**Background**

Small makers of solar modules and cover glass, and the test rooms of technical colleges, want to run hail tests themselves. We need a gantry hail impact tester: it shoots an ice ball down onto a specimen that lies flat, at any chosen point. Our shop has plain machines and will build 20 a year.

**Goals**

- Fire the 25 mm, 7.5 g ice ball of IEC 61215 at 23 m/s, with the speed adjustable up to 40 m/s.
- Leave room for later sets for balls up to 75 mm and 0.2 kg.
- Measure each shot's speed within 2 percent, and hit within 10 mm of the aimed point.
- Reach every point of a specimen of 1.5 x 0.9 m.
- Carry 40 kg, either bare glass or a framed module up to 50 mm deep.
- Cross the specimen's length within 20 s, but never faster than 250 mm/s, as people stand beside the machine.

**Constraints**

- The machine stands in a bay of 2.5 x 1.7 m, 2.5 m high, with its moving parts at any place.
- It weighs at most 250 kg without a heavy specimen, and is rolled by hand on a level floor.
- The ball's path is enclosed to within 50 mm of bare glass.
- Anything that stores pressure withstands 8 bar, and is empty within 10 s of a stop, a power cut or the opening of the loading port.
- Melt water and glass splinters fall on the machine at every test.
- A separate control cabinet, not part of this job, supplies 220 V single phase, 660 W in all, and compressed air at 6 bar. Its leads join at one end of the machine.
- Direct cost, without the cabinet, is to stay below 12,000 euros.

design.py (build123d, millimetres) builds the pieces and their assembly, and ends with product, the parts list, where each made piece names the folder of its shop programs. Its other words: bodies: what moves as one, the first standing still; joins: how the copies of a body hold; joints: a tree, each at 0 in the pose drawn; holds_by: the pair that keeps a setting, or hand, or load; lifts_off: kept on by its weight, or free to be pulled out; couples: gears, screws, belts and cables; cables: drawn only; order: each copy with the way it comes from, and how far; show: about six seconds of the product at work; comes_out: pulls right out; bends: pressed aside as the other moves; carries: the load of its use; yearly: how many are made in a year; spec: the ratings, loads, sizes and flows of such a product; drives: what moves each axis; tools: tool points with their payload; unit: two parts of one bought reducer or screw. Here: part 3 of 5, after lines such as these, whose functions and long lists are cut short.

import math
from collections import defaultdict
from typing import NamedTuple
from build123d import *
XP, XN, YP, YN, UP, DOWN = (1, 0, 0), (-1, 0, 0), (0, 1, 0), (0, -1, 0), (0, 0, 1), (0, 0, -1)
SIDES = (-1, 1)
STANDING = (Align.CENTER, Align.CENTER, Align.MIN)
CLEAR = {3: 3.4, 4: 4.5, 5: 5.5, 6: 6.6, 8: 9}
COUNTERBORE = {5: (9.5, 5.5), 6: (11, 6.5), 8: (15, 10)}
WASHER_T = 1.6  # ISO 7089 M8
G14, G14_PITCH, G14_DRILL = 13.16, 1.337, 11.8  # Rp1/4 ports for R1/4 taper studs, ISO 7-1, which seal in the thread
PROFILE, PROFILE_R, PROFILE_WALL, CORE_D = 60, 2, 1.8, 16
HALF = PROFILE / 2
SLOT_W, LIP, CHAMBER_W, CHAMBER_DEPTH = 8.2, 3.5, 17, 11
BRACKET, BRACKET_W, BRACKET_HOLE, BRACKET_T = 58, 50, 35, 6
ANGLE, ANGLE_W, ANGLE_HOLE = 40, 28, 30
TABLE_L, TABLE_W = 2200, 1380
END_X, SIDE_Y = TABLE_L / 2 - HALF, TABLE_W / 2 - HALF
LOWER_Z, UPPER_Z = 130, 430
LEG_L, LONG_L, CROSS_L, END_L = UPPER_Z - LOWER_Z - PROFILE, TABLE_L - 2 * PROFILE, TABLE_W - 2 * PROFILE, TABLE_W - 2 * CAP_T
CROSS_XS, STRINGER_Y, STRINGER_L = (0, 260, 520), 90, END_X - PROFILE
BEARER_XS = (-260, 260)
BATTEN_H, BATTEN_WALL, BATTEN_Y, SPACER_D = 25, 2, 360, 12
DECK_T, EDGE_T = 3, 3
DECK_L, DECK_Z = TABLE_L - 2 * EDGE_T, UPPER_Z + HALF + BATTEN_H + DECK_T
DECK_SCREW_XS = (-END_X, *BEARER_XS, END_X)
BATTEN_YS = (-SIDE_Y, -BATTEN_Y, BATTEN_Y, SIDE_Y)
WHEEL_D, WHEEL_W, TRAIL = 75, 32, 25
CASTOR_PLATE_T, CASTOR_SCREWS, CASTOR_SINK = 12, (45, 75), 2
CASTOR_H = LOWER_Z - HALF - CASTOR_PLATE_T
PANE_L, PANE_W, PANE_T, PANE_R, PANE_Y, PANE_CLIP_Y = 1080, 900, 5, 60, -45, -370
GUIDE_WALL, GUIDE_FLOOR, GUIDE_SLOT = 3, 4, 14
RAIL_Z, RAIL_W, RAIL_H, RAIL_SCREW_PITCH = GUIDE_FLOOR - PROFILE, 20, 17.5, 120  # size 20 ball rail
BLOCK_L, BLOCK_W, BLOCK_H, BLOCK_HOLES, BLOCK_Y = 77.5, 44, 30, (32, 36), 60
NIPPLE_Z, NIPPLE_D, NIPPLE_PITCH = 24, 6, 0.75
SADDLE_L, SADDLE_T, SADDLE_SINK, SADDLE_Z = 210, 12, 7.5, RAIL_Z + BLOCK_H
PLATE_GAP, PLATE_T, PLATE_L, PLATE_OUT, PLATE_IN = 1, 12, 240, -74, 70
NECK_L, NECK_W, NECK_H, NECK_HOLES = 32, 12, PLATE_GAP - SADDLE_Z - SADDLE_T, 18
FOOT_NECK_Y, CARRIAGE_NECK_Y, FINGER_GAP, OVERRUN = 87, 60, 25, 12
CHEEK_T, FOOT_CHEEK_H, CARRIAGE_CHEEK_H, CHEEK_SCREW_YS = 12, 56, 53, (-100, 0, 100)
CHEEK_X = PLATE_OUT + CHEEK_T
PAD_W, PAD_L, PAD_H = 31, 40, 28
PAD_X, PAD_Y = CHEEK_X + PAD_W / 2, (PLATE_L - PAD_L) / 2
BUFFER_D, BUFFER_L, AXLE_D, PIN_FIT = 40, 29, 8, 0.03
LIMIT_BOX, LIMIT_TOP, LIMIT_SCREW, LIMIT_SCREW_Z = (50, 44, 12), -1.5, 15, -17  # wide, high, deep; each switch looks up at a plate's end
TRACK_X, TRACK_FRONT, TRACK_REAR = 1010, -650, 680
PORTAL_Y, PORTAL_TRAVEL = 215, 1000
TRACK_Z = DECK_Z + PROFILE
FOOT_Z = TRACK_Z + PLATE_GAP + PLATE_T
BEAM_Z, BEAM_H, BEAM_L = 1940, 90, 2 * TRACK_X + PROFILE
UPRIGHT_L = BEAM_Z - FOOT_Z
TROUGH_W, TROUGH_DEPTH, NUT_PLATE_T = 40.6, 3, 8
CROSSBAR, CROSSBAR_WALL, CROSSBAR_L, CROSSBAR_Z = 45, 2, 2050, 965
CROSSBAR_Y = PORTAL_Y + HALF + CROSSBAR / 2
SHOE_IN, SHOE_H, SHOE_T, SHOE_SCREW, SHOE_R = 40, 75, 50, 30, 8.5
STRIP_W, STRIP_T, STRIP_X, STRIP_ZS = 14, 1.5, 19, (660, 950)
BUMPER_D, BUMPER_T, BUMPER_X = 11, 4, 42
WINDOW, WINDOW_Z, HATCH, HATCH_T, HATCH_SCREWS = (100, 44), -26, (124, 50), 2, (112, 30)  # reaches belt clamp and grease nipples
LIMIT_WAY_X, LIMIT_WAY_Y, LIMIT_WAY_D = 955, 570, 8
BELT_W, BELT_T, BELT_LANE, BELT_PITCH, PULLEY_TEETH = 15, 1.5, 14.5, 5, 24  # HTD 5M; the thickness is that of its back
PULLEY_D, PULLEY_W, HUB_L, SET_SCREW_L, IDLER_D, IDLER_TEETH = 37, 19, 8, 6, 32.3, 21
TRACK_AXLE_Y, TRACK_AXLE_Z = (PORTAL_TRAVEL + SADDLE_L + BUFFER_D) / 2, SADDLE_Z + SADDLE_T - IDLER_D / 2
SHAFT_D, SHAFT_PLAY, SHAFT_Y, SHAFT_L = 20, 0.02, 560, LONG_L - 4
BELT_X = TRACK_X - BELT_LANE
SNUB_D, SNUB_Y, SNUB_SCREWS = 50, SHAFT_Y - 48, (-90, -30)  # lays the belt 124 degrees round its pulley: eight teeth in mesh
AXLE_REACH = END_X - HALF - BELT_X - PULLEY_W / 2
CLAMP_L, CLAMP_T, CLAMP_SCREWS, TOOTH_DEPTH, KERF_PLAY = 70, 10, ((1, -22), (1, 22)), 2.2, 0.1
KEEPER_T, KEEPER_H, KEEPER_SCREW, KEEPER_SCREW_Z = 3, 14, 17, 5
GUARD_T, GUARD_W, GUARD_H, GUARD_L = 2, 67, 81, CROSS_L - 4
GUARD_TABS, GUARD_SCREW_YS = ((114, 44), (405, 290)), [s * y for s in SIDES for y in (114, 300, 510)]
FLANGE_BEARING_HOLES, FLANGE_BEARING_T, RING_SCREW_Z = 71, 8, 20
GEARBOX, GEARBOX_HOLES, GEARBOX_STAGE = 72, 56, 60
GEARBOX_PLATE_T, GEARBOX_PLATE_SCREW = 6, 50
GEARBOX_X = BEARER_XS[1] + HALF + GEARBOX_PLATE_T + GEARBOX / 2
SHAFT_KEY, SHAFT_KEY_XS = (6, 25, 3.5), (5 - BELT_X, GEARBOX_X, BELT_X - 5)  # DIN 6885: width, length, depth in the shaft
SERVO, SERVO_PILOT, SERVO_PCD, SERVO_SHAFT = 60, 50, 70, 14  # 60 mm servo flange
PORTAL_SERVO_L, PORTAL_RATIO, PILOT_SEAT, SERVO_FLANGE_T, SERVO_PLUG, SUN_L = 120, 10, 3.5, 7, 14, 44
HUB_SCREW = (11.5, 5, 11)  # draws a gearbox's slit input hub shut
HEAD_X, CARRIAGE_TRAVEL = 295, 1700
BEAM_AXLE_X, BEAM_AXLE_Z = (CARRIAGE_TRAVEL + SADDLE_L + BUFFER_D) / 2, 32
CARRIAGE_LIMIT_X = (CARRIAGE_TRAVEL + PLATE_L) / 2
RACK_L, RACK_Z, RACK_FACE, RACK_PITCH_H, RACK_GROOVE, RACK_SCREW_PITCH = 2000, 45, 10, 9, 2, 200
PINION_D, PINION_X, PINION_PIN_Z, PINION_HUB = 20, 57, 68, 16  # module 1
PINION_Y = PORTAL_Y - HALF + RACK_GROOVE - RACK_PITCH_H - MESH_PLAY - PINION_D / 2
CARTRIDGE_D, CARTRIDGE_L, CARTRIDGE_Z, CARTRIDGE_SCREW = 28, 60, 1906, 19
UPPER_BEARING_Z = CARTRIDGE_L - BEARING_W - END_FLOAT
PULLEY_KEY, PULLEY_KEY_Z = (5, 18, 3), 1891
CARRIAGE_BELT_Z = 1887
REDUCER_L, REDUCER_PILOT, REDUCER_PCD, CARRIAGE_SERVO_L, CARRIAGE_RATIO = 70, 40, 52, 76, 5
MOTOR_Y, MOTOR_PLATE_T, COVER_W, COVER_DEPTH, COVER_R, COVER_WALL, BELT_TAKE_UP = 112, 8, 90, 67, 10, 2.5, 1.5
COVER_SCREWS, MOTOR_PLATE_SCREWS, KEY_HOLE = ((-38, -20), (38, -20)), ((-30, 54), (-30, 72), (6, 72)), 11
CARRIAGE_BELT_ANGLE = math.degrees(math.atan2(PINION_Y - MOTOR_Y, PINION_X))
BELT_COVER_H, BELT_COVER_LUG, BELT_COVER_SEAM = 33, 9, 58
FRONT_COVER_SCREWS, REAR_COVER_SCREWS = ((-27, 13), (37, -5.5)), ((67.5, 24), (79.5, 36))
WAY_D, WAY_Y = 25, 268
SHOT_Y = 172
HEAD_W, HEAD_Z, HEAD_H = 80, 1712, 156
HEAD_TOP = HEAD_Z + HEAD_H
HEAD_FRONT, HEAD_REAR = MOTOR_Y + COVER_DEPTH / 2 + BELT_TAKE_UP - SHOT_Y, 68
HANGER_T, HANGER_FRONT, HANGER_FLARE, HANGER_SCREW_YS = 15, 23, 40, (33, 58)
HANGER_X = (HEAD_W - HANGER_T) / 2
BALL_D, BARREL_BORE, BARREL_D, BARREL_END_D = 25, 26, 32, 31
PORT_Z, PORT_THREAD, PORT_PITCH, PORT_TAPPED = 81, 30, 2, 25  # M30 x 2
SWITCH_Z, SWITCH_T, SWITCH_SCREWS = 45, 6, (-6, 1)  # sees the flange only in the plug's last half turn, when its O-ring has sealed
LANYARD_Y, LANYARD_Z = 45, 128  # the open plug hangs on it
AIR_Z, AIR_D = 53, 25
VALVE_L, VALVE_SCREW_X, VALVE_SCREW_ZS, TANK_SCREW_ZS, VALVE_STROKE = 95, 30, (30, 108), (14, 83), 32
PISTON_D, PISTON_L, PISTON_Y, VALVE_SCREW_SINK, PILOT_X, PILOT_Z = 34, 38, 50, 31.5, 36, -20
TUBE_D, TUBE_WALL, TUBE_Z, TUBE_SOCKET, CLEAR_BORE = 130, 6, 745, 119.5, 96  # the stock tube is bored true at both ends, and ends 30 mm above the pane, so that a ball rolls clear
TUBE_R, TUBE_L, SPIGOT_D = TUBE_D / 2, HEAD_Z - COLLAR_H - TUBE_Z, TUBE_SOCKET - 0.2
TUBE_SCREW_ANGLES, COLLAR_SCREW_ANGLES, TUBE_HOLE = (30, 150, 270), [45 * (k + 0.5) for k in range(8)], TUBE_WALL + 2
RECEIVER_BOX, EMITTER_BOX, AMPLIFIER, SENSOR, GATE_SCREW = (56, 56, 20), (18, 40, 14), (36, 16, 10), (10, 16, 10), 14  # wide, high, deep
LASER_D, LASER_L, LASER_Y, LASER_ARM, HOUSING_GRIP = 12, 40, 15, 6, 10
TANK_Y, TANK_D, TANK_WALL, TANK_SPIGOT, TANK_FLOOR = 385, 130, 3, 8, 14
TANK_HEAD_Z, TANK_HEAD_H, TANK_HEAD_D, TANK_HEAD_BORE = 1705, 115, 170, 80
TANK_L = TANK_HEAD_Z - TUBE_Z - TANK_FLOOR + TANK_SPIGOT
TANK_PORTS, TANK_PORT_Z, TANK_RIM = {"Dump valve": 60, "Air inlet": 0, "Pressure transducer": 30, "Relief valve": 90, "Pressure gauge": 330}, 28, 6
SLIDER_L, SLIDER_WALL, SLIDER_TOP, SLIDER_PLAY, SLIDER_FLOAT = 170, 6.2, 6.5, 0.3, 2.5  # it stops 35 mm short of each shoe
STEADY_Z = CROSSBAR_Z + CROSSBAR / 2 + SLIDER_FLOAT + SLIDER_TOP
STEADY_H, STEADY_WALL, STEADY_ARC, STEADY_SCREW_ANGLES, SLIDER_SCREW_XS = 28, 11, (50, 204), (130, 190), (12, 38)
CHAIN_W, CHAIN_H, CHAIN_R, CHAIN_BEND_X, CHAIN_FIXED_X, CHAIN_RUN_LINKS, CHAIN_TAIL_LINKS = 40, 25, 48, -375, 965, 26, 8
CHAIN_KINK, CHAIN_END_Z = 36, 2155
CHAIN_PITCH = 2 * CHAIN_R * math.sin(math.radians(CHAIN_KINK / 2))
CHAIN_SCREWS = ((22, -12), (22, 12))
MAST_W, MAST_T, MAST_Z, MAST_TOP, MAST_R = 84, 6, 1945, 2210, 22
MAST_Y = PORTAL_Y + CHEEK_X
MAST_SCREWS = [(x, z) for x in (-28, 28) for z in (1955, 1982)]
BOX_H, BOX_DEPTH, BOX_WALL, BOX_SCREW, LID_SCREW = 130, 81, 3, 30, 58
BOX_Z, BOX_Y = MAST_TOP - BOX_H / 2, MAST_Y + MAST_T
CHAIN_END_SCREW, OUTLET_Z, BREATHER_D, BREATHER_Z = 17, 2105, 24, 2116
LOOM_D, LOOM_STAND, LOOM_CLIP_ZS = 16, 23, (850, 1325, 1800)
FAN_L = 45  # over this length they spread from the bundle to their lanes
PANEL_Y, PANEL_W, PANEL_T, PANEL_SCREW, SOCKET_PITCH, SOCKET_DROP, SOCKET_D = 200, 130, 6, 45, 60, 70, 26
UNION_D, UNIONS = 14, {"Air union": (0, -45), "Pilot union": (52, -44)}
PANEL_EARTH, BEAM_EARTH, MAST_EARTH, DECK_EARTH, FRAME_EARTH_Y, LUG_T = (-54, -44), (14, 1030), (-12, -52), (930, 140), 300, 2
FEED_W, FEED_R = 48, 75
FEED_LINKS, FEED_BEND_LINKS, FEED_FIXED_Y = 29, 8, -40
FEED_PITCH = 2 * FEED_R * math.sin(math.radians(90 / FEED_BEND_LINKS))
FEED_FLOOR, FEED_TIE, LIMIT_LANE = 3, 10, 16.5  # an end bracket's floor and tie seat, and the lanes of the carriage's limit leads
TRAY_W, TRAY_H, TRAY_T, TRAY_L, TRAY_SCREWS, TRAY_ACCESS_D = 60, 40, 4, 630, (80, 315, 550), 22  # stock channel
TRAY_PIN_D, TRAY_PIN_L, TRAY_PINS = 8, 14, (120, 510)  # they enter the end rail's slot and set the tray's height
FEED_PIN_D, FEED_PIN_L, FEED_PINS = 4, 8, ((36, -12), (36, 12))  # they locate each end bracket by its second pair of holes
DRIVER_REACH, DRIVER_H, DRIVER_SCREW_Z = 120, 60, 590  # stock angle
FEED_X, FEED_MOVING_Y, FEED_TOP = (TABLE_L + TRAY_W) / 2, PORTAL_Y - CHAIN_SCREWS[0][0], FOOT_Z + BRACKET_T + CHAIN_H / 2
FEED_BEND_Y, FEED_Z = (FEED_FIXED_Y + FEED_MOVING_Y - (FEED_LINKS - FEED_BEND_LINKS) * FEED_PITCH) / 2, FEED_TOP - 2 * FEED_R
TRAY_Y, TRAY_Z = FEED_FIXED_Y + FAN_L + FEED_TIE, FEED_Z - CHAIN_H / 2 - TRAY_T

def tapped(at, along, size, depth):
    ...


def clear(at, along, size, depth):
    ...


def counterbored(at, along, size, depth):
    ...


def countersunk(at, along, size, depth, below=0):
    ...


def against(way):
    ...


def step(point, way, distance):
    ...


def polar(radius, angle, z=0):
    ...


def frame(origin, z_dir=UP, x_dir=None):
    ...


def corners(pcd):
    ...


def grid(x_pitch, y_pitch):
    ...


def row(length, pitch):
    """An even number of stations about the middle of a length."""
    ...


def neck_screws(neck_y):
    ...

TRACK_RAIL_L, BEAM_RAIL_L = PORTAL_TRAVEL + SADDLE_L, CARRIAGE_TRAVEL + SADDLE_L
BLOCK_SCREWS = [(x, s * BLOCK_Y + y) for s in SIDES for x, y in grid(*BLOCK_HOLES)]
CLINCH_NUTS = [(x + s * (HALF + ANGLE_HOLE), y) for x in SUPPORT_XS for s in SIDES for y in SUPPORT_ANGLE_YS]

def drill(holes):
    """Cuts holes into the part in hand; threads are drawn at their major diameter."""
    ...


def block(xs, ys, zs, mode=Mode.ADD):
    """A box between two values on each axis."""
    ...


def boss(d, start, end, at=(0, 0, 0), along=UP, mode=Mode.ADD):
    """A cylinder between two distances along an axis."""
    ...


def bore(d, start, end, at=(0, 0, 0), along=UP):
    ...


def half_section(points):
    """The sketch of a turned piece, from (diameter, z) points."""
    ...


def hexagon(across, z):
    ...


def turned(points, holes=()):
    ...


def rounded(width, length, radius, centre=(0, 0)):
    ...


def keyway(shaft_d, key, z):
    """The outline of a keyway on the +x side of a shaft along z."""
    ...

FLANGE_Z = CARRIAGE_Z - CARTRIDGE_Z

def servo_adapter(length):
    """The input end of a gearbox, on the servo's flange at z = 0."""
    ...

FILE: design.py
def make_sun_shaft(length):
    with BuildPart() as shaft:
        revolve(half_section([(SERVO_SHAFT, 5), (34, 5), (34, 17), (24, 17), (24, 20), (30, 20), (30, 28), (24, 28), (24, 34), (12, 34), (12, length),
                              (0, length), (0, 31), (SERVO_SHAFT, 31)]), Axis.Z)
        block((0, 18), (-0.5, 0.5), (5, 19), Mode.SUBTRACT)
        bore(7.5, 0, 12, HUB_SCREW, YP)
        bore(CLEAR[4], 0, HUB_SCREW[1], HUB_SCREW, YN)
        bore(4, 0, 22, HUB_SCREW, YN)
    return shaft.part


def make_portal_gearbox():
    """A planetary stage and a bevel pair; the hollow output lies along x."""
    half, axis = GEARBOX / 2, (0, 0, GEARBOX_STAGE + GEARBOX / 2)
    with BuildPart() as gearbox:
        block((-half, half), (-half, half), (GEARBOX_STAGE, GEARBOX_STAGE + GEARBOX))
        chamfer(gearbox.edges().filter_by(Axis.X), 3)
        servo_adapter(GEARBOX_STAGE)
        bore(12.1, 0, axis[2])
        bore(30.1, -half, half, axis, XP)
        bore(50.2, -15.05, 15.05, axis, XP)
        for y, z in grid(GEARBOX_HOLES, GEARBOX_HOLES):
            bore(5, -half, 12 - half, (0, y, axis[2] + z), XP)
    return gearbox.part


def make_portal_gearbox_output():
    half = GEARBOX / 2
    with BuildPart() as output:
        revolve(half_section([(SHAFT_D, -half), (30, -half), (30, -15), (50, -15), (50, 15), (30, 15), (30, half), (SHAFT_D, half)]), Axis.Z)
        block((0, SHAFT_D / 2 + 2.8), (-SHAFT_KEY[0] / 2, SHAFT_KEY[0] / 2), (-half, half), Mode.SUBTRACT)
    return output.part


def make_carriage_gearbox():
    with BuildPart() as gearbox:
        servo_adapter(REDUCER_L)
        boss(REDUCER_PILOT - 0.04, REDUCER_L, REDUCER_L + 3)
        bore(42.1, SUN_L + 0.05, REDUCER_L - 5.95)
        bore(SERVO_SHAFT + 0.1, SUN_L, REDUCER_L + 3)
        for x, y in corners(REDUCER_PCD):
            bore(5, REDUCER_L - 10, REDUCER_L, (x, y, 0))
    return gearbox.part


def make_carriage_gearbox_output():
    with BuildPart() as output:
        boss(42, SUN_L + 0.1, REDUCER_L - 6)
        boss(SERVO_SHAFT, REDUCER_L - 6, REDUCER_L + 37)
        extrude(keyway(SERVO_SHAFT - 2 * PULLEY_KEY[2], PULLEY_KEY, REDUCER_L + PULLEY_KEY_Z - HEAD_TOP), PULLEY_KEY[0])
    return output.part

def make_firing_valve():
    """A flanged piston valve with its pilot underneath; y = 0 is its outlet face, z = 0 the head's underside."""
    with BuildPart() as valve:
        block((-HEAD_W / 2, HEAD_W / 2), (0, VALVE_L), (3, 118))
        fillet(valve.edges().filter_by(Axis.Y), 5)
        boss(50, -67, 3, (0, PISTON_Y, 0))
        fillet(valve.edges().group_by(Axis.Z)[0], 12)
        boss(10, 0, PILOT_X, (0, PISTON_Y, PILOT_Z), XP)  # push-in fitting for the pilot air
        bore(AIR_D, 0, VALVE_L, (0, 0, AIR_Z), YP)
        bore(PISTON_D + 0.1, AIR_Z - PISTON_L / 2 - VALVE_STROKE, AIR_Z + PISTON_L / 2, (0, PISTON_Y, 0))
        with BuildSketch(Plane.XZ.offset(-2.3), Plane.XZ.offset(-VALVE_L)), Locations((0, AIR_Z)):
            Circle(19)
            Circle(15, mode=Mode.SUBTRACT)
        extrude(amount=2.3, mode=Mode.SUBTRACT)
        drill([*[tapped((s * VALVE_SCREW_X, 0, z), YP, 6, 16) for s in SIDES for z in VALVE_SCREW_ZS],
               *[counterbored((s * VALVE_SCREW_X, 0, z), YP, 6, VALVE_L) for s in SIDES for z in TANK_SCREW_ZS]])
    return valve.part


def make_unit(xs, ys, zs, holes=()):
    """A small bought unit in a plain case."""
    with BuildPart() as unit:
        block(xs, ys, zs)
        fillet(unit.edges().filter_by(Axis.X), 1.5)
        if holes:
            drill(holes)
    return unit.part


def make_gate_unit(size):
    wide, high, deep = size
    return make_unit((TUBE_R, TUBE_R + deep), (-wide / 2, wide / 2), (-high / 2, high / 2))


def make_limit_switch():
    """Lies on a guide's wall at x = 0."""
    wide, high, deep = LIMIT_BOX
    return make_unit((0, deep), (-wide / 2, wide / 2), (LIMIT_TOP - high, LIMIT_TOP), [clear((0, s * LIMIT_SCREW, LIMIT_SCREW_Z), XP, 3, deep) for s in SIDES])


def make_sensor_splitter():
    return make_unit((TUBE_R, TUBE_R + HOUSING_GRIP), (-12, 12), (-19, 19), [clear((TUBE_R, 0, s * GATE_SCREW), XP, 3, HOUSING_GRIP) for s in SIDES])


def make_breech_switch():
    return make_unit((-SWITCH_T, 0), (-6, 6), (-13, 13), [clear((0, 0, z), XN, 3, SWITCH_T) for z in SWITCH_SCREWS])


def make_air_fitting(d, length, passage=0):
    """An R1/4 stud under a hexagon and a round body."""
    with BuildPart() as fitting:
        boss(G14, -10, 0)
        extrude(hexagon(19, 0), 7)
        boss(d, 7, length)
        if passage:
            bore(passage, -10, length)
    return fitting.part


def make_air_union(passage):
    with BuildPart() as union:
        extrude(hexagon(17, 0), 5)
        boss(UNION_D, -18, 12)
        bore(passage, -18, 12)
    return union.part


def make_lug(size):
    with BuildPart() as lug:
        boss(2 * size, 0, LUG_T)
        block((0, size + 4), (-1.5, 1.5), (0.6, 1.4))
        boss(3.8, size + 3, size + 11, (0, 0, LUG_T), XP)
        bore(size + 0.3, 0, LUG_T)
    return lug.part


def make_grommet(hole, inside, wall=BOX_WALL):
    """Is pushed into its hole, with its rim at z < 0."""
    return turned([(inside, -1.5), (hole + 3, -1.5), (hole + 3, 0), (1.03 * hole, 0), (1.03 * hole, wall), (inside, wall)])


def make_socket():
    return turned([(0, -34), (22, -34), (22, -16), (SOCKET_D, -16), (SOCKET_D, 0), (36, 0), (36, 3), (28, 3), (28, 20), (23, 20), (23, 5), (0, 5)])


def make_loom_clip():
    """Stands on z = 0 over its screw, and grips the loom along x."""
    with BuildPart() as clip:
        block((-10, 26), (-11, 11), (0, BRACKET_T))
        block((12, 26), (-11, 11), (0, LOOM_STAND + 11))
        bore(LOOM_D, 12, 26, (0, 0, LOOM_STAND), XP)
        bore(CLEAR[8], 0, BRACKET_T)
    return clip.part


def chain_links(pivots, width=CHAIN_W, pitch=CHAIN_PITCH):
    """Links between pivots (x, z): side plates that overlap in turn, and two cross bars."""
    for k, ((ax, az), (bx, bz)) in enumerate(zip(pivots, pivots[1:])):
        link = Plane(((ax + bx) / 2, 0, (az + bz) / 2), x_dir=(bx - ax, 0, bz - az), z_dir=YN)
        outer = width / 2 - k % 2
        with BuildSketch(link.offset(-outer), link.offset(outer - 3.5)) as plates:
            SlotCenterToCenter(pitch, CHAIN_H - k % 2)
        extrude(plates.sketch, 3.5)
        with BuildSketch(link) as bars, GridLocations(0, CHAIN_H - 3.5, 1, 2):
            Rectangle(16, 2)
        extrude(bars.sketch, outer - 1, both=True)


def make_chain_run():
    """The links that never leave the beam, from the fixed end's pivot toward -x."""
    with BuildPart() as chain:
        chain_links([(-k * CHAIN_PITCH, 0) for k in range(CHAIN_RUN_LINKS + 1)])
        block((-4, 30), (-CHAIN_W / 2, CHAIN_W / 2), (-CHAIN_H / 2, 3 - CHAIN_H / 2))
        drill([countersunk((x, y, 3 - CHAIN_H / 2), DOWN, 4, 3) for x, y in CHAIN_SCREWS])
    return chain.part


def make_chain_bend():
    """The loop and the links that lead into it; they travel at half the carriage's speed."""
    with BuildPart() as chain:
        chain_links([*[(k * CHAIN_PITCH, -CHAIN_R) for k in range(CHAIN_TAIL_LINKS, 0, -1)],
                     *[polar(CHAIN_R, 270 - CHAIN_KINK * k)[:2] for k in range(180 // CHAIN_KINK + 1)]])
    return chain.part


def make_chain_end():
    with BuildPart() as bracket:
        block((-3, 0), (-CHAIN_W / 2, CHAIN_W / 2), (-CHAIN_END_SCREW - 4, CHAIN_END_SCREW + 4))
        block((-22, 0), (-CHAIN_W / 2, CHAIN_W / 2), (-CHAIN_H / 2, CHAIN_H / 2))
        block((-22, 0), (-15, 15), (-9.5, 9.5), Mode.SUBTRACT)
        for s in SIDES:
            bore(CLEAR[3], -3, 0, (0, 0, s * CHAIN_END_SCREW), XP)
    return bracket.part


def make_portal_chain_bend():
    """The loop of the portal's chain; it travels at half the portal's speed."""
    with BuildPart() as chain:
        chain_links([polar(FEED_R, 270 - 180 * k / FEED_BEND_LINKS)[:2] for k in range(FEED_BEND_LINKS + 1)], FEED_W, FEED_PITCH)
    return chain.part


def make_portal_chain_end():
    """The last link's pivot is at the origin, and the loom is tied to its tail at +x; the tie is drawn as a closed eye."""
    tail = FAN_L + FEED_TIE
    with BuildPart() as bracket:
        block((-4, 10), (-FEED_W / 2, FEED_W / 2), (-CHAIN_H / 2, CHAIN_H / 2))
        block((-4, 10), (5 - FEED_W / 2, FEED_W / 2 - 5), (-CHAIN_H / 2, CHAIN_H / 2), Mode.SUBTRACT)
        block((-4, tail), (-FEED_W / 2, FEED_W / 2), (-CHAIN_H / 2, FEED_FLOOR - CHAIN_H / 2))
        boss(LOOM_D + 6, FAN_L, tail, along=XP)
        bore(LOOM_D, FAN_L, tail, along=XP)
        drill([countersunk((x, y, FEED_FLOOR - CHAIN_H / 2), DOWN, 4, FEED_FLOOR) for x, y in CHAIN_SCREWS])
        drill([clear((x, y, FEED_FLOOR - CHAIN_H / 2), DOWN, FEED_PIN_D, FEED_FLOOR) for x, y in FEED_PINS])
    return bracket.part


def make_pane():
    with BuildPart() as pane:
        extrude(rounded(PANE_L, PANE_W, PANE_R), PANE_T)
    return pane.part


def make_pane_clip():
    """Grips the pane's edge at x = 0."""
    with BuildPart() as clip:
        block((-20, 8), (-14, 14), (-14, PANE_T + 16))
        fillet(clip.edges().filter_by(Axis.Y), 5)
        block((-20, 0), (-14, 14), (0, PANE_T), Mode.SUBTRACT)
    return clip.part


def make_ice_ball():
    with BuildPart() as ball:
        Sphere(BALL_D / 2)
    return ball.part


def make_ball_box():
    with BuildPart() as box:
        extrude(rounded(135, 60, 24), 38)
        fillet(box.edges().filter_by(Plane.XY), 10)
    return box.part


def make_ball_mould():
    with BuildPart() as mould:
        extrude(rounded(56, 68, 10), 34)
        chamfer(mould.edges().group_by(Axis.Z)[-1], 5)
        with GridLocations(0, 30, 1, 2), Locations((0, 0, 17)):
            Sphere(BALL_D / 2, mode=Mode.SUBTRACT)
            Cylinder(3, 17, align=STANDING, mode=Mode.SUBTRACT)
    return mould.part


# ---------------------------------------------------------------- Where each copy goes, in the order of assembly
PLACES, BODIES, JOINS, JOINTS, COUPLES = defaultdict(list), defaultdict(list), [], [], []
SLOT_NUTS = defaultdict(list)


def copy(piece, place, body="table"):
    """Notes one more copy of a piece, and gives its name."""
    PLACES[piece].append(place)
    BODIES[body].append(f"{piece}-{len(PLACES[piece])}")
    return BODIES[body][-1]


def put(names, way=None, travel=60):
    names = [names] if isinstance(names, str) else names
    return {"put": names, "from": way, "travel": travel} if way else {"put": names}


def group(name, steps, way, travel=100):
    return [{"group": name, "steps": steps}, put("@" + name, way, travel)]


def joined(name, other, how):
    JOINS.append([name, other, how])
    return name


def point(place, at):
    return tuple((place * Pos(at)).position)


def heading(place, way):
    return tuple(round(b - a, 6) for a, b in zip(point(place, (0, 0, 0)), point(place, way)))


def screws(piece, seats, way, body="table", place=Location(), approach=10):
    """The step that drives screws in; seats and way are given in the coordinates of place."""
    length = float(piece.rpartition("x")[2])
    return put([copy(piece, place * frame(seat, way), body) for seat in seats], heading(place, way), length + approach)


def slot_nut(member_name, face_point, way, slot, body="table", size=8):
    """A nut behind the lips of a slot; it is slid in before the member's ends are shut."""
    SLOT_NUTS[member_name].append(copy(f"Slot nut M{size}", frame(step(face_point, way, -LIP), way, slot), body))


def bracket(piece, corner, along, rising, members, body="table", slot=None):
    """A bracket and its two screws; members names what takes a slot nut under each leg."""
    hole = BRACKET_HOLE if piece == "Corner bracket" else ANGLE_HOLE
    steps = [put(copy(piece, frame(corner, rising, along), body), step(along, rising, 1), 20)]
    for leg, out, member_name in zip((along, rising), (rising, along), members):
        if member_name:
            slot_nut(member_name, step(corner, leg, hole), out, slot or leg, body)
        steps.append(screws("Thread lock screw M8x16", [step(step(corner, leg, hole), out, BRACKET_T)], out, body, approach=BRACKET))
    return steps


def tie_bolts(through, centres, way):
    """Bolts across one member into the ends of others, with a plug over each head."""
    return [screws("Thread lock screw M8x20", [step(c, way, LIP - HALF) for c in centres], way, approach=PROFILE + 10),
            put([joined(copy("Hole plug", frame(step(c, way, HALF), way)), through, "press") for c in centres], way, 10)]


def earth_point(place, body="table", lug="Earth lug", screw="Button screw M4x8"):
    return [put(copy(lug, place, body), heading(place, UP), 100), screws(screw, [(0, 0, LUG_T)], UP, body, place, approach=100)]


def end_caps(member_name, centre, length):
    return [put(joined(copy("End cap", frame(step(centre, way, length / 2), way, XP)), member_name, "press"), way, 20) for way in (YN, YP)]


def hinge(name, on, at, axis, **more):
    JOINTS.append({"name": name, "type": "hinge", "on": on, "moves": name, "at": at, "axis": axis, **more})
    return name


def long_rail(level, side, z, tied_xs):
    rail = copy(f"{level} long rail", frame((-LONG_L / 2, side * SIDE_Y, z), XP, (0, -side, 0)))
    return [put(rail, (0, side, 0)), *tie_bolts(rail, [(x, side * SIDE_Y, z) for x in tied_xs], (0, side, 0))]


def end_rail(level, side, z, tied_ys):
    rail = copy(f"{level} end rail", frame((side * END_X, -END_L / 2, z), YP, (-side, 0, 0)))
    return [put(rail, (side, 0, 0)), put(SLOT_NUTS[level, side], YN, TABLE_W),
            *tie_bolts(rail, [(side * END_X, y, z) for y in tied_ys], (side, 0, 0)), *end_caps(rail, (side * END_X, 0, z), END_L)]


def lower_frame():
    crosses = [copy("Cross member" if x else "Middle cross member", frame((x, -CROSS_L / 2, LOWER_Z), YP, XP)) for x in CROSS_XS]
    stringer = copy("Stringer", frame((-HALF, STRINGER_Y, LOWER_Z), XN, YP))
    return [put(crosses[0]), put(stringer, XN), *tie_bolts(crosses[0], [(0, STRINGER_Y, LOWER_Z)], XP),
            *long_rail("Lower", -1, LOWER_Z, CROSS_XS[:1]), put(crosses[1:], UP),
            *tie_bolts("Lower long rail-1", [(x, -SIDE_Y, LOWER_Z) for x in CROSS_XS[1:]], YN),
            *long_rail("Lower", 1, LOWER_Z, CROSS_XS), put(SLOT_NUTS["Lower"], XN, TABLE_L),
            *end_rail("Lower", -1, LOWER_Z, (-SIDE_Y, STRINGER_Y, SIDE_Y)), *end_rail("Lower", 1, LOWER_Z, (-SIDE_Y, SIDE_Y))]


def castors():
    steps = []
    for k, (x, side, swivel) in enumerate([(-END_X, -1, 0), (0, -1, 60), (END_X, -1, -75), (-END_X, 1, 150), (0, 1, 0), (END_X, 1, 0)], 1):
        inward = XN if x > 0 else XP
        plate = frame((x, side * SIDE_Y, LOWER_Z - HALF), DOWN, inward)
        for at in CASTOR_SCREWS:
            slot_nut("Lower", point(plate, (at, 0, 0)), DOWN, XP)
        top = Pos(x, side * SIDE_Y, CASTOR_H) * Rot(0, 0, swivel)
        hub = (TRAIL, 0, WHEEL_D / 2 - CASTOR_H)
        unit = [copy("Castor stem", top), copy("Castor fork", top, f"castor swivel {k}"), copy("Castor wheel", top * frame(hub, YP), f"castor wheel {k}")]
        hinge(f"castor swivel {k}", "table", point(top, (0, 0, -5)), UP, holds_by=unit[:2])
        hinge(f"castor wheel {k}", f"castor swivel {k}", point(top, hub), heading(top, YP), holds_by=unit[1:])
        steps += [put(copy("Castor plate", plate), DOWN),
                  screws("Sunk screw M8x20", [(at, 0, CASTOR_PLATE_T - CASTOR_SINK) for at in CASTOR_SCREWS], UP, place=plate), put(unit, DOWN, 20)]
    return steps


def legs():
    """The steps that stand and bolt the legs on the lower frame, and those that fit their upper brackets."""
    low, high, names, brackets = LOWER_Z + HALF, UPPER_Z - HALF, [], defaultdict(list)
    for i, j in ((i, j) for i in (-1, 0, 1) for j in (-1, 0, 1) if i or j):
        x, y = i * END_X, j * SIDE_Y
        ways = ((-i, 0, 0), (0, -j, 0)) if i and j else (YP, YN) if i else (XP, XN)
        place = frame((x, y, high), DOWN, ways[0]) if i * j < 0 else frame((x, y, low), UP, ways[0])
        names.append(copy("Corner leg" if i and j else "Middle leg", place))
        for way in ways:
            for level, z, rising in (("Lower", low, UP), ("Upper", high, DOWN)):
                brackets[level] += bracket("Corner bracket", step((x, y, z), way, HALF), way, rising, (level if way[0] else (level, i), "legs"))
    return [put(names, UP), put(SLOT_NUTS["legs"], UP, LEG_L), *brackets["Lower"]], brackets["Upper"]


def servo(axis_name, place, on, output_body, ratio):
    """A gearbox and its servo, on the servo's flange at place: the names of the gearbox's parts, and the steps that add the servo."""
    rotor = hinge(f"{axis_name.lower()} rotor", on, point(place, (0, 0, 0)), UP)
    case, sun = copy(f"{axis_name} gearbox", place, on), copy(f"{axis_name} gearbox input", place, rotor)
    motor = [copy(f"{axis_name} servo", place, on), joined(copy(f"{axis_name} servo rotor", place, rotor), sun, "clamp")]
    COUPLES.append({"follows": rotor, "drive": output_body, "ratio": ratio, "between": [sun, f"{axis_name} gearbox output-1"], "unit": True})
    return [case, sun], [put(motor, DOWN, 40), screws("Cap screw M5x16", [(x, y, -SERVO_FLANGE_T) for x, y in corners(SERVO_PCD)], DOWN, on, place),
                         screws("Thread lock screw M4x12", [HUB_SCREW], YP, rotor, place, approach=SERVO)]


def pulley(piece, shaft_d, place, body, way):
    return [put(copy(piece, place, body), way, 30 if way in (UP, DOWN) else 70),
            screws("Set thread lock screw M5x6", [(0, shaft_d / 2 + SET_SCREW_L, (PULLEY_W + HUB_L) / 2)], YP, body, place)]


def upper_frame():
    """The cross shaft, its gearbox and its pulleys go in before the end rails shut the frame."""
    def on_shaft(x, way=XP):
        return frame((x, SHAFT_Y, UPPER_Z), way, UP)

    bearers = [copy("Bearer", frame((x, -CROSS_L / 2, UPPER_Z), YP, XP)) for x in BEARER_XS]
    front = long_rail("Upper", -1, UPPER_Z, BEARER_XS)
    body = hinge("cross shaft", "table", (GEARBOX_X, SHAFT_Y, UPPER_Z), XP)
    shaft = copy("Cross shaft", on_shaft(0), body)
    keys = [copy("Shaft key", on_shaft(x), body) for x in SHAFT_KEY_XS]
    gearbox, motor_steps = servo("Portal", Pos(GEARBOX_X, SHAFT_Y, UPPER_Z - GEARBOX / 2 - GEARBOX_STAGE), "table", body, PORTAL_RATIO)
    plate = frame((BEARER_XS[1] + HALF, SHAFT_Y, UPPER_Z), XP, YP)
    for s in SIDES:
        slot_nut("bearers", point(plate, (s * GEARBOX_PLATE_SCREW, 0, 0)), XP, YP)
    steps = [front[0], put(bearers, YP), *front[1:], put(SLOT_NUTS["bearers"], YP, TABLE_W), *long_rail("Upper", 1, UPPER_Z, BEARER_XS),
             put(SLOT_NUTS["Upper"], XN, TABLE_L), put(shaft, XP, TABLE_L), put(keys[1], UP, 20),
             *group("portal drive", [put([*gearbox, copy("Portal gearbox output", on_shaft(GEARBOX_X), body)]), *motor_steps, put(copy("Gearbox plate", plate), XN),
                                     screws("Sunk thread lock screw M5x16", [(x, y, 0) for x, y in grid(GEARBOX_HOLES, GEARBOX_HOLES)], DOWN, place=plate)], XP, 900),
             screws("Thread lock screw M8x16", [(s * GEARBOX_PLATE_SCREW, 0, GEARBOX_PLATE_T) for s in SIDES], UP, place=plate), put(keys[::2], UP, 20)]
    for side in SIDES:
        outward, inward = (side, 0, 0), (-side, 0, 0)
        seat = frame((side * (END_X - HALF), SHAFT_Y, UPPER_Z), inward, YP)
        for s in SIDES:
            slot_nut(("Upper", side), point(seat, (s * FLANGE_BEARING_HOLES / 2, 0, 0)), inward, YP)
        steps += [*pulley("Portal pulley", SHAFT_D, on_shaft(side * BELT_X, inward), body, outward),
                  put([copy("Flange bearing", seat), copy("Flange bearing ring", seat, body)], outward), *end_rail("Upper", side, UPPER_Z, (-SIDE_Y, SIDE_Y)),
                  put([copy("Washer M8", seat * Pos(s * FLANGE_BEARING_HOLES / 2, 0, FLANGE_BEARING_T)) for s in SIDES], inward),
                  screws("Thread lock screw M8x20", [(s * FLANGE_BEARING_HOLES / 2, 0, FLANGE_BEARING_T + WASHER_T) for s in SIDES], UP, place=seat),
                  screws("Set thread lock screw M5x6", [(-SHAFT_D / 2 - SET_SCREW_L, 0, RING_SCREW_Z)], XN, body, seat)]
    return steps


def idler(side, y, z, kind="Idler"):
    """An idler of the portal's belt on that side: its race and its wheel."""
    place, belt = frame((side * BELT_X, y, z), XP), SIDES.index(side) + 1
    body = hinge(f"{kind.lower()} {len(PLACES[kind + ' wheel']) + 1}", "table", (side * BELT_X, y, z), XP)
    unit = [copy(f"{kind} race", place), copy(f"{kind} wheel", place, body)]
    COUPLES.append({"follows": body, "drive": "cross shaft", "between": [unit[1], f"Portal pulley-{belt}"], "belt": f"Portal belt-{belt}",
                    **({"crossed": True} if kind == "Snub" else {})})
    return unit


def bolted_idler(side, y, kind, screw):
    inward, seat = (-side, 0, 0), (side * (BELT_X - PULLEY_W / 2), y, UPPER_Z)
    return [put(idler(side, y, UPPER_Z, kind), inward), put(copy("Washer M8", frame(seat, inward)), inward), screws(screw, [step(seat, inward, WASHER_T)], inward)]


def tensioners():
    """Each slides along the end rail's slot until its belt is taut."""
    steps = []
    for side in SIDES:
        inward, root = (-side, 0, 0), (side * (END_X - HALF), -SHAFT_Y, UPPER_Z)
        slot_nut(("Upper", side), root, inward, YP)
        steps += [put(copy("Tensioner stud", frame(root, inward)), inward), *bolted_idler(side, -SHAFT_Y, "Idler", "Cap screw M8x65")]
    return steps


def snub(side):
    """It presses on the belt's back, close to the drive pulley."""
    inward = (-side, 0, 0)
    arm = frame((side * (END_X - HALF), SNUB_Y, UPPER_Z), inward, YP)
    for x in SNUB_SCREWS:
        slot_nut(("Upper", side), point(arm, (x, 0, 0)), inward, YP)
    return [put(copy("Snub arm", arm), inward), screws("Thread lock screw M8x35", [(x, 0, AXLE_REACH - COUNTERBORE[8][1]) for x in SNUB_SCREWS], UP, place=arm),
            *bolted_idler(side, SNUB_Y, "Snub", "Thread lock screw M8x35")]


def deck():
    top = UPPER_Z + HALF
    battens = [copy("Batten", frame((-DECK_L / 2, y, top + BATTEN_H / 2), XP, YP)) for y in BATTEN_YS]
    sheet = copy("Deck", Pos(0, 0, DECK_Z - DECK_T))
    fitted = [put(sheet), put([joined(copy("Clinch nut M8", frame((x, y, DECK_Z - DECK_T), DOWN)), sheet, "press") for x, y in CLINCH_NUTS], DOWN),
              put([joined(copy("Deck grommet", frame((LIMIT_WAY_X, s * LIMIT_WAY_Y, DECK_Z), DOWN)), sheet, "press") for s in SIDES], UP),
              *earth_point(DECK_LUG, screw="Button screw M4x6")]
    seats = [(x, y, DECK_Z) for x in DECK_SCREW_XS for y in BATTEN_YS]
    for x, y, _ in seats:
        member_name = ("Upper", round(x / END_X)) if abs(x) == END_X else "Upper" if abs(y) == SIDE_Y else "bearers"
        slot_nut(member_name, (x, y, top), UP, XP if member_name == "Upper" else YP, size=4)
    edges = [joined(copy("Deck edge", frame((s * (TABLE_L - EDGE_T) / 2, -TABLE_W / 2, (top + DECK_Z) / 2), YP, XP)), sheet, "glue") for s in SIDES]
    for k, edge in enumerate(edges, 1):
        joined(edge, f"Upper end rail-{k}", "glue")
    spacers = [copy("Deck spacer", Pos(x, y, top)) for x, y, _ in seats]
    return [put(battens, UP), put(spacers, UP), *group("deck", fitted, UP), screws("Sunk screw M4x35", seats, UP), put(edges[0], XN), put(edges[1], XP)]


def connector_plate():
    """With the frame's own earth screw beside it."""
    plate = PANEL
    for y in (PANEL_Y - PANEL_SCREW, PANEL_Y + PANEL_SCREW, FRAME_EARTH_Y):
        slot_nut(("Upper", 1), (TABLE_L / 2, y, UPPER_Z), XP, YP)
    holes = [plate * Pos(s * SOCKET_PITCH / 2, -SOCKET_DROP, 0) for s in SIDES]
    return [put(copy("Connector plate", plate), XP), screws("Thread lock screw M8x16", [(s * PANEL_SCREW, 0, PANEL_T) for s in SIDES], UP, place=plate),
            put([copy("Cabinet socket", hole * Pos(0, 0, PANEL_T)) for hole in holes], XP), put([copy("Socket nut", hole * Rot(180, 0, 0)) for hole in holes], XN, 40),
            put([copy(piece, plate * Pos(x, y, PANEL_T)) for piece, (x, y) in UNIONS.items()], XP),
            put([copy("Union nut", plate * frame((x, y, 0), DOWN, XP)) for x, y in UNIONS.values()], XN, 40),
            *earth_point(TABLE_LUG), *earth_point(FRAME_LUG, lug="Frame earth lug", screw="Cap screw M8x12")]


def runner(place, body):
    """A saddle on its two ball blocks, whose grease nipples stand between them and look to the side."""
    steps = [put(copy("Saddle", place * Pos(0, 0, SADDLE_Z), body))]
    for s in SIDES:
        name = copy("Ball block", place * frame((0, s * BLOCK_Y, RAIL_Z), UP, (s, 0, 0)), body)
        nipple = copy("Grease nipple", place * frame((0, s * (BLOCK_Y - BLOCK_L / 2), RAIL_Z + NIPPLE_Z), (0, -s, 0), XP), body)
        steps += group(f"greased {name}", [put(name), put(nipple, heading(place, (0, -s, 0)), 20)], heading(place, DOWN))
    return [*steps, screws("Thread lock screw M5x10", [(x, y, SADDLE_Z + SADDLE_T - SADDLE_SINK) for x, y in BLOCK_SCREWS], UP, body, place)]


def guide_caps(piece, guide, place, ends, body="table"):
    return [put(joined(copy(piece, place * frame((0, y, 0), way, (-way[1], 0, 0)), body), guide, "glue"), heading(place, way), 20) for y, way in zip(ends, (YN, YP))]


def limit_switches(place, reach, body="table"):
    """On the +x wall of the guide at place; either also serves as the axis's datum."""
    return [put([copy("Limit switch", place * Pos(HALF, end * reach, 0), body) for end in SIDES], heading(place, XP)),
            screws("Black screw M3x16", [(HALF + LIMIT_BOX[2], end * reach + s * LIMIT_SCREW, LIMIT_SCREW_Z) for end in SIDES for s in SIDES], XP, body, place)]


def foot_frame(side):
    return frame((side * TRACK_X, PORTAL_Y, TRACK_Z), UP, (-side, 0, 0))


def track(side):
    place, foot, outward = Pos(side * TRACK_X, 0, TRACK_Z), foot_frame(side), (side, 0, 0)
    tube, clamp = copy("Near track" if side < 0 else "Far track", place), foot * Pos(0, 0, SADDLE_Z + SADDLE_T)
    keeper, hatch = clamp * frame((BLOCK_W / 2, 0, 0), XP, YP), foot * frame((HALF, 0, WINDOW_Z), XP, YP)
    steps = [put(tube, UP), put(copy("Track rail", place * Pos(0, 0, RAIL_Z)), YN, TABLE_W),
             screws("Thread lock screw M6x16", [(side * TRACK_X, y, DECK_Z - DECK_T) for y in row(TRACK_RAIL_L, RAIL_SCREW_PITCH)], DOWN, approach=180),
             *group(f"runner of {tube}", [*runner(foot, "portal"), put(copy("Belt clamp", clamp, "portal"), UP),
                                          screws("Sunk thread lock screw M4x20", [(x, y, CLAMP_T) for x, y in CLAMP_SCREWS], UP, "portal", clamp)], YP, 700)]
    for end in SIDES:
        axle = frame((side * TRACK_X, end * TRACK_AXLE_Y, TRACK_Z + TRACK_AXLE_Z), outward)
        unit = idler(side, end * TRACK_AXLE_Y, TRACK_Z + TRACK_AXLE_Z)
        pin = joined(copy("Axle pin", axle * Pos(0, 0, -HALF)), tube, "press")
        joined(unit[0], pin, "press")
        steps += [put(unit, (0, end, 0), 90), put(copy("Buffer", axle * Pos(0, 0, PULLEY_W / 2 - BELT_LANE)), (0, end, 0), 90), put(pin, outward, 70)]
    # With the tensioner slack, each end of the belt is drawn along the track to the window and slid edgewise under the clamp; it is drawn closed
    return [*steps, *snub(side), {"put": [copy("Portal belt", frame((side * BELT_X, 0, 0), XP, YP))], "in_place": "threaded"},
            put(copy("Belt keeper", keeper, "portal"), against(outward)),
            screws("Sunk thread lock screw M3x8", [(s * KEEPER_SCREW, KEEPER_SCREW_Z, KEEPER_T) for s in SIDES], UP, "portal", keeper),
            put(copy("Track hatch", hatch), against(outward)), screws("Button screw M4x6", [(x, y, HATCH_T) for x, y in grid(*HATCH_SCREWS)], UP, place=hatch),
            put(joined(copy("Slot seal", place), tube, "glue"), UP), *guide_caps("Track cap", tube, place, (TRACK_FRONT, TRACK_REAR))]


def belt_guard(side):
    place = frame((side * (END_X - HALF), 0, UPPER_Z - HALF - GUARD_T), UP, (-side, 0, 0))
    for y in GUARD_SCREW_YS:
        slot_nut(("Upper", side), point(place, (-HALF, y, GUARD_T)), DOWN, YP, size=4)
    return [{"put": [copy("Belt guard", place)], "path": [(0, 0, -150), (-side * 200, 0, 0), (0, -TABLE_W, 0)]},
            screws("Button screw M4x8", [(-HALF, y, 0) for y in GUARD_SCREW_YS], DOWN, place=place, approach=100)]


def shoe_plate(name, place, body):
    """A foot's or the carriage's plate with its cheek and side pads."""
    under, seat = place * Pos(0, 0, PLATE_GAP), PLATE_T - COUNTERBORE[5][1]
    return [put(copy(f"{name} plate", under, body)), put(copy(f"{name} cheek", under * frame((PLATE_OUT, 0, 0), XP, YP), body), heading(place, DOWN)),
            screws("Black screw M5x20", [(CHEEK_X - CHEEK_T / 2, y, seat) for y in CHEEK_SCREW_YS], UP, body, under),
            put([copy("Side pad", under * Pos(PAD_X, s * PAD_Y, -PAD_H), body) for s in SIDES], heading(place, DOWN)),
            screws("Black screw M5x20", [(PAD_X, s * PAD_Y, seat) for s in SIDES], UP, body, under)]


def on_saddle(name, steps, place, neck_y, body):
    """Necks through the slot, a group on them, and the screws that draw it onto the saddle."""
    return [put([copy("Neck", place * Pos(0, s * neck_y, PLATE_GAP - NECK_H), body) for s in SIDES], heading(place, UP), 30), *group(name, steps, heading(place, XN), 450),
            screws("Thread lock screw M6x30", [(0, y, PLATE_GAP + PLATE_T - COUNTERBORE[6][1]) for y in neck_screws(neck_y)], UP, body, place)]


def upright(side):
    foot, base, inward = foot_frame(side), (side * TRACK_X, PORTAL_Y, FOOT_Z), (-side, 0, 0)
    post = copy("Near upright" if side < 0 else "Far upright", Pos(base), "portal")
    bumper = copy("Foot bumper", frame((side * (TRACK_X - BUMPER_X), PORTAL_Y - PLATE_L / 2, FOOT_Z - PLATE_T / 2), YN), "portal")
    built = [*shoe_plate("Foot", foot, "portal"), put(joined(bumper, f"Foot plate-{SIDES.index(side) + 1}", "glue"), YN),
             put(post, UP), screws("Sunk screw M8x30", [(0, 0, PLATE_GAP)], DOWN, "portal", foot)]
    if side < 0:
        built.append(put(joined(copy("Rubbing strip", Pos(STRIP_X - TRACK_X, PORTAL_Y - HALF, 0), "portal"), post, "glue"), YN))
    return [*on_saddle(f"foot of {post}", built, foot, FOOT_NECK_Y, "portal"), put(SLOT_NUTS["upright", side], UP, UPRIGHT_L),
            *[s for way in (YN, YP) for s in bracket("Corner bracket", step(base, way, HALF), way, UP, (None, ("upright", side)), "portal")],
            *bracket("Angle bracket", step(base, inward, HALF), inward, UP, (None, ("upright", side)), "portal")]


def beam_frame(x):
    return frame((x, PORTAL_Y, BEAM_Z), DOWN, YP)

def beam():
    place, brace = beam_frame(0), TRACK_X - HALF
    tube = copy("Beam", place, "portal")
    steps = [put(tube, UP), *[put(copy("Beam nut plate", frame((s * TRACK_X, PORTAL_Y, BEAM_Z + GUIDE_WALL), UP, (-s, 0, 0)), "portal"), (s, 0, 0), 120) for s in SIDES],
             screws("Sunk screw M8x30", [(0, s * TRACK_X, -GUIDE_WALL - NUT_PLATE_T) for s in SIDES], DOWN, "portal", place, approach=BEAM_H),
             put(copy("Rack", place * Pos(RACK_GROOVE - HALF, 0, -RACK_Z), "portal"), YN), *earth_point(PORTAL_LUG, "portal"),
             screws("Button thread lock screw M4x8", [(RACK_GROOVE + GUIDE_WALL - HALF, y, -RACK_Z) for y in row(RACK_L, RACK_SCREW_PITCH)], XP, "portal", place, approach=PROFILE),
             put(copy("Beam rail", place * Pos(0, 0, RAIL_Z), "portal"), XN, BEAM_L),
             screws("Thread lock screw M6x12", [(0, y, -PROFILE) for y in row(BEAM_RAIL_L, RAIL_SCREW_PITCH)], DOWN, "portal", place, approach=40),
             *group("runner of the beam", runner(beam_frame(HEAD_X), "carriage"), XP, 900)]
    for side in SIDES:
        axle, outward = frame((side * BEAM_AXLE_X, PORTAL_Y, BEAM_Z + BEAM_AXLE_Z), YP), (side, 0, 0)
        pin = joined(copy("Axle pin", axle * Pos(0, 0, -HALF), "portal"), tube, "press")
        steps += [*bracket("Angle bracket", (side * brace, PORTAL_Y, BEAM_Z), against(outward), DOWN, (None, ("upright", side)), "portal"),
                  put(joined(copy("Buffer", axle * Pos(0, 0, BELT_LANE - PULLEY_W / 2 - BUFFER_L), "portal"), pin, "press"), outward, 100), put(pin, YP, 70)]
    return [*steps, *guide_caps("Beam cap", tube, place, (-BEAM_L / 2, BEAM_L / 2), "portal"), *limit_switches(place, CARRIAGE_LIMIT_X, "portal"),
            put(joined(copy("Hole plug", place * frame((HALF, 0, RAIL_Z + NIPPLE_Z), XP), "portal"), tube, "press"), YP, 10)]


def crossbar():
    steps = [put(copy("Crossbar", frame((-CROSSBAR_L / 2, CROSSBAR_Y, CROSSBAR_Z), XP, YP), "portal"), XN, TABLE_L)]
    for side in SIDES:
        shoe = frame((side * TRACK_X, PORTAL_Y + HALF + SHOE_T, CROSSBAR_Z), YN, (-side, 0, 0))
        for s in SIDES:
            slot_nut(("upright", side), point(shoe, (0, s * SHOE_SCREW, SHOE_T)), YP, UP, "portal")
        steps += [put(copy("Crossbar shoe", shoe, "portal"), YP), screws("Cap screw M8x60", [(0, s * SHOE_SCREW, 0) for s in SIDES], DOWN, "portal", shoe)]
    return steps


def upright_clips():
    seats = [(TRACK_X + HALF, PORTAL_Y, z) for z in LOOM_CLIP_ZS]
    for seat in seats:
        slot_nut(("upright", 1), seat, XP, UP, "portal")
    return [put([copy("Loom clip", frame(seat, XP, UP), "portal") for seat in seats], XP),
            screws("Thread lock screw M8x16", [step(seat, XP, BRACKET_T) for seat in seats], XP, "portal")]


def feed_pins(seat_name, body):
    return put([joined(copy("Chain end pin", FEED_ENDS[body] * frame((x, y, FEED_FLOOR - CHAIN_H / 2), DOWN), body), seat_name, "press") for x, y in FEED_PINS], DOWN)


def chain_tray():
    tray = copy("Chain tray", frame((FEED_X, TRAY_Y, TRAY_Z), YN, XP))
    nuts = [joined(copy("Clinch nut M4", frame((FEED_X + x, FEED_FIXED_Y + y, TRAY_Z), DOWN)), tray, "press") for y, x in CHAIN_SCREWS]
    pins = [joined(copy("Tray pin", frame((TABLE_L / 2 + TRAY_T, TRAY_Y - at, UPPER_Z), XN)), tray, "press") for at in TRAY_PINS]
    seats = [(TABLE_L / 2, TRAY_Y - at, UPPER_Z) for at in TRAY_SCREWS]
    for seat in seats:
        slot_nut(("Upper", 1), seat, XP, YP, size=4)
    return [*group("tray", [put(tray), put(nuts, DOWN), feed_pins(tray, "table"), put(pins, XN)], XP),
            screws("Sunk screw M4x10", [step(seat, XP, TRAY_T) for seat in seats], XP, approach=TRAY_W)]


def portal_feed():
    """The tray on the far end rail, the driver on the far foot, and the energy chain between them."""
    driver, seat = copy("Chain driver", Pos(TRACK_X + HALF, PORTAL_Y, FOOT_Z), "portal"), (TRACK_X + HALF, PORTAL_Y, DRIVER_SCREW_Z)
    slot_nut(("upright", 1), seat, XP, UP, "portal")
    steps = [*chain_tray(), *group("driver", [put(driver), feed_pins(driver, "portal")], XP), screws("Thread lock screw M8x16", [step(seat, XP, BRACKET_T)], XP, "portal")]
    for body, end in FEED_ENDS.items():
        steps += [put(copy("Portal chain end", end, body), UP), screws("Sunk screw M4x10", [(x, y, FEED_FLOOR - CHAIN_H / 2) for x, y in CHAIN_SCREWS], UP, body, end)]
    return [*steps, put(copy("Portal chain bend", frame((FEED_X, FEED_BEND_Y, FEED_Z + FEED_R), UP, YP), "portal chain bend"), UP)]


FEED_ENDS = {"table": frame((FEED_X, FEED_FIXED_Y, FEED_Z), UP, YP), "portal": frame((FEED_X, FEED_MOVING_Y, FEED_TOP), UP, YP)}
HEAD = Pos(HEAD_X, SHOT_Y, HEAD_Z)
MOTOR = Pos(HEAD_X, MOTOR_Y, HEAD_TOP)
MAST = frame((HEAD_X, MAST_Y, BOX_Z), YP, XN)
BOX = MAST * Pos(0, 0, MAST_T)
TANK = Pos(HEAD_X, TANK_Y, TANK_HEAD_Z)
PORT, LANYARD_EYE = HEAD * frame((-HEAD_W / 2, 0, PORT_Z), XN), HEAD * frame((-HEAD_W / 2, LANYARD_Y, LANYARD_Z), XN, DOWN)
SLIDER = Pos(HEAD_X, CROSSBAR_Y, STEADY_Z)
PANEL = frame((TABLE_L / 2, PANEL_Y, UPPER_Z), XP, YP)
TABLE_LUG = PANEL * frame((*PANEL_EARTH, 0), DOWN, XP)
FRAME_LUG, DECK_LUG = frame((TABLE_L / 2, FRAME_EARTH_Y, UPPER_Z), XP, DOWN), frame((*DECK_EARTH, DECK_Z - DECK_T), DOWN, XP)
PORTAL_LUG = beam_frame(0) * frame((*BEAM_EARTH, TROUGH_DEPTH - BEAM_H), DOWN, YN)
CARRIAGE_LUG = BOX * Pos(*MAST_EARTH, 0)


def pinion_unit():
    place = Pos(HEAD_X + PINION_X, PINION_Y, CARTRIDGE_Z)
    body = hinge("pinion", "carriage", point(place, (0, 0, 0)), UP)
    cartridge, shaft = copy("Bearing cartridge", place, "carriage"), copy("Pinion shaft", place, body)
    steps = [put(cartridge)]
    for z, way in ((0, DOWN), (UPPER_BEARING_Z, UP)):
        steps.append(put([joined(copy("Bearing outer ring", place * Pos(0, 0, z), "carriage"), cartridge, "press"),
                          joined(copy("Bearing inner ring", place * Pos(0, 0, z), body), shaft, "press")], way, 20))
    steps += [put(shaft, DOWN, 100), put(copy("Pinion", place, body), UP), put(joined(copy("Pinion pin", place * frame((-PINION_HUB / 2, 0, PINION_PIN_Z), XP), body), shaft, "press"), XP)]
    return [*group("pinion unit", steps, DOWN), screws("Thread lock screw M4x12", [(s * CARTRIDGE_SCREW, 0, FLANGE_Z - 6) for s in SIDES], DOWN, "carriage", place),
            put(copy("Pulley key", place * Pos(0, 0, PULLEY_KEY_Z - CARTRIDGE_Z), body), XP, 20),
            *pulley("Pinion pulley", SERVO_SHAFT, place * Pos(0, 0, CARRIAGE_BELT_Z - CARTRIDGE_Z), body, DOWN)]


def head():
    """The head body with its valve and the carriage's drive."""
    valve, flange = HEAD * Pos(0, HEAD_REAR, 0), MOTOR * Pos(0, 0, -REDUCER_L)
    body = hinge("drive pulley", "carriage", point(MOTOR, (0, 0, 0)), UP)
    gearbox, motor_steps = servo("Carriage", flange, "carriage", body, CARRIAGE_RATIO)
    drive = [put([*gearbox, copy("Carriage gearbox output", flange, body)]), *motor_steps, put(copy("Motor plate", MOTOR, "carriage"), UP),
             screws("Sunk thread lock screw M5x16", [(x, y, MOTOR_PLATE_T) for x, y in corners(REDUCER_PCD)], UP, "carriage", MOTOR),
             *pulley("Carriage pulley", SERVO_SHAFT, Pos(HEAD_X, MOTOR_Y, CARRIAGE_BELT_Z), body, UP),
             put(copy("Motor cover", MOTOR, "carriage"), DOWN, 170), screws("Tapping screw 2.9x16", [(x, y, MOTOR_PLATE_T) for x, y in COVER_SCREWS], UP, "carriage", MOTOR)]
    tube = copy("Reservoir tube", TANK * Pos(0, 0, -TANK_L), "carriage")
    reservoir = [put(tube), put(joined(copy("Reservoir floor", Pos(HEAD_X, TANK_Y, TUBE_Z), "carriage"), tube, "weld"), DOWN),
                 put(joined(copy("Reservoir head", TANK, "carriage"), tube, "weld"), UP),
                 *[put(copy(piece, TANK * frame(polar(TANK_D / 2, a, TANK_PORT_Z), polar(1, a)), "carriage"), polar(1, a)) for piece, a in TANK_PORTS.items()],
                 put(copy("Drain plug", frame((HEAD_X, TANK_Y, TUBE_Z), DOWN), "carriage"), DOWN),
                 put(copy("Valve seal", valve * frame((0, VALVE_L - 1.15, AIR_Z), YP), "carriage"), YN),
                 put([copy("Firing valve", valve, "carriage"), copy("Valve coil", valve, "carriage"), copy("Valve piston", valve * Pos(0, PISTON_Y, AIR_Z), "valve")], YN),
                 screws("Cap screw M6x100", [(s * VALVE_SCREW_X, COUNTERBORE[6][1], z) for s in SIDES for z in TANK_SCREW_ZS], YN, "carriage", valve),
                 put(copy("Valve seal", valve * frame((0, 1.15, AIR_Z), YP), "carriage"), YN)]
    return [put(copy("Head body", HEAD, "carriage")), *group("reservoir", reservoir, YP),
            screws("Cap screw M6x75", [(s * VALVE_SCREW_X, HEAD_FRONT + VALVE_SCREW_SINK, z) for s in SIDES for z in VALVE_SCREW_ZS], YN, "carriage", HEAD),
            *group("carriage drive", drive, YN), screws("Thread lock screw M6x16", [(x, y, MOTOR_PLATE_T) for x, y in MOTOR_PLATE_SCREWS], UP, "carriage", MOTOR),
            # The endless belt lies slack while the head is raised, so that the pinion's pulley drops into it; it is drawn taut
            {"put": [copy("Carriage belt", Pos(HEAD_X, MOTOR_Y, CARRIAGE_BELT_Z), "carriage")], "in_place": "threaded"}]


def belt_covers():
    """They go on once the belt is taut and the motor plate's screws are tightened through the carriage plate."""
    place, along = MOTOR * Pos(0, 0, MOTOR_PLATE_T), polar(1, CARRIAGE_BELT_ANGLE)
    return [put(copy("Rear belt cover", place, "carriage"), along, 120), screws("Tapping screw 2.9x16", [(x, y, 0) for x, y in REAR_COVER_SCREWS], DOWN, "carriage", MOTOR),
            {"put": [copy("Front belt cover", place, "carriage")], "path": [(0, 0, 4), polar(-130, CARRIAGE_BELT_ANGLE)]},
            screws("Black screw M3x16", [(x, y, BELT_COVER_LUG) for x, y in FRONT_COVER_SCREWS], UP, "carriage", place)]


def carriage():
    place = beam_frame(HEAD_X)
    hangers = [copy("Hanger", HEAD * frame((s * HANGER_X - HANGER_T / 2, 0, HEAD_H), XP, YP), "carriage") for s in SIDES]
    seats = [(HEAD_X + s * HANGER_X, SHOT_Y + y, BEAM_Z - PLATE_GAP - COUNTERBORE[6][1]) for s in SIDES for y in HANGER_SCREW_YS]
    built = [*shoe_plate("Carriage", place, "carriage"), put(copy("Chain mast", MAST, "carriage"), UP),
             screws("Thread lock screw M4x12", [(x, z - BOX_Z, MAST_T) for x, z in MAST_SCREWS], UP, "carriage", MAST),
             *earth_point(CARRIAGE_LUG, "carriage"),
             put(joined(copy("Plate grommet", frame((HEAD_X, WAY_Y, BEAM_Z - PLATE_GAP), DOWN), "carriage"), "Carriage plate-1", "press"), UP),
             *pinion_unit(), put(hangers, DOWN), *group("head", head(), DOWN), screws("Cap screw M6x75", seats, UP, "carriage"), *belt_covers()]
    return on_saddle("carriage", built, place, CARRIAGE_NECK_Y, "carriage")


def on_tube(angle, z):
    return Pos(HEAD_X, SHOT_Y, z) * Rot(0, 0, angle)


def tube_screws(z, angles=TUBE_SCREW_ANGLES, piece="Button screw M4x16", radius=TUBE_R):
    return [screws(piece, [(radius, 0, 0)], XP, "carriage", on_tube(a, z)) for a in angles]


def housing_screws(place, heights=(-GATE_SCREW, GATE_SCREW)):
    return screws("Black screw M3x16", [(TUBE_R + HOUSING_GRIP, 0, z) for z in heights], XP, "carriage", place)


def steady(tube):
    """The lower clamp with its slider, screwed from outside to inserts in the tube's wall."""
    z = STEADY_Z + STEADY_H / 2
    inserts = [put(joined(copy("Tube insert", on_tube(a, z) * frame((TUBE_R - 0.1, 0, 0), XP), "carriage"), tube, "press"), polar(1, a), 20) for a in STEADY_SCREW_ANGLES]
    built = [put(copy("Crossbar slider", SLIDER, "carriage")), put(copy("Lower clamp", on_tube(0, STEADY_Z), "carriage"), UP),
             screws("Sunk thread lock screw M5x16", [(x, 0, -SLIDER_TOP) for x in SLIDER_SCREW_XS], DOWN, "carriage", SLIDER)]
    return [*inserts, *group("steady", built, polar(1, sum(STEADY_ARC) / 2)), *tube_screws(z, STEADY_SCREW_ANGLES, radius=TUBE_R + STEADY_WALL)]


def housed(unit, housing, place):
    return [put(copy(unit, place, "carriage"), heading(place, XP)), put(copy(housing, place, "carriage"), heading(place, XP)), housing_screws(place)]
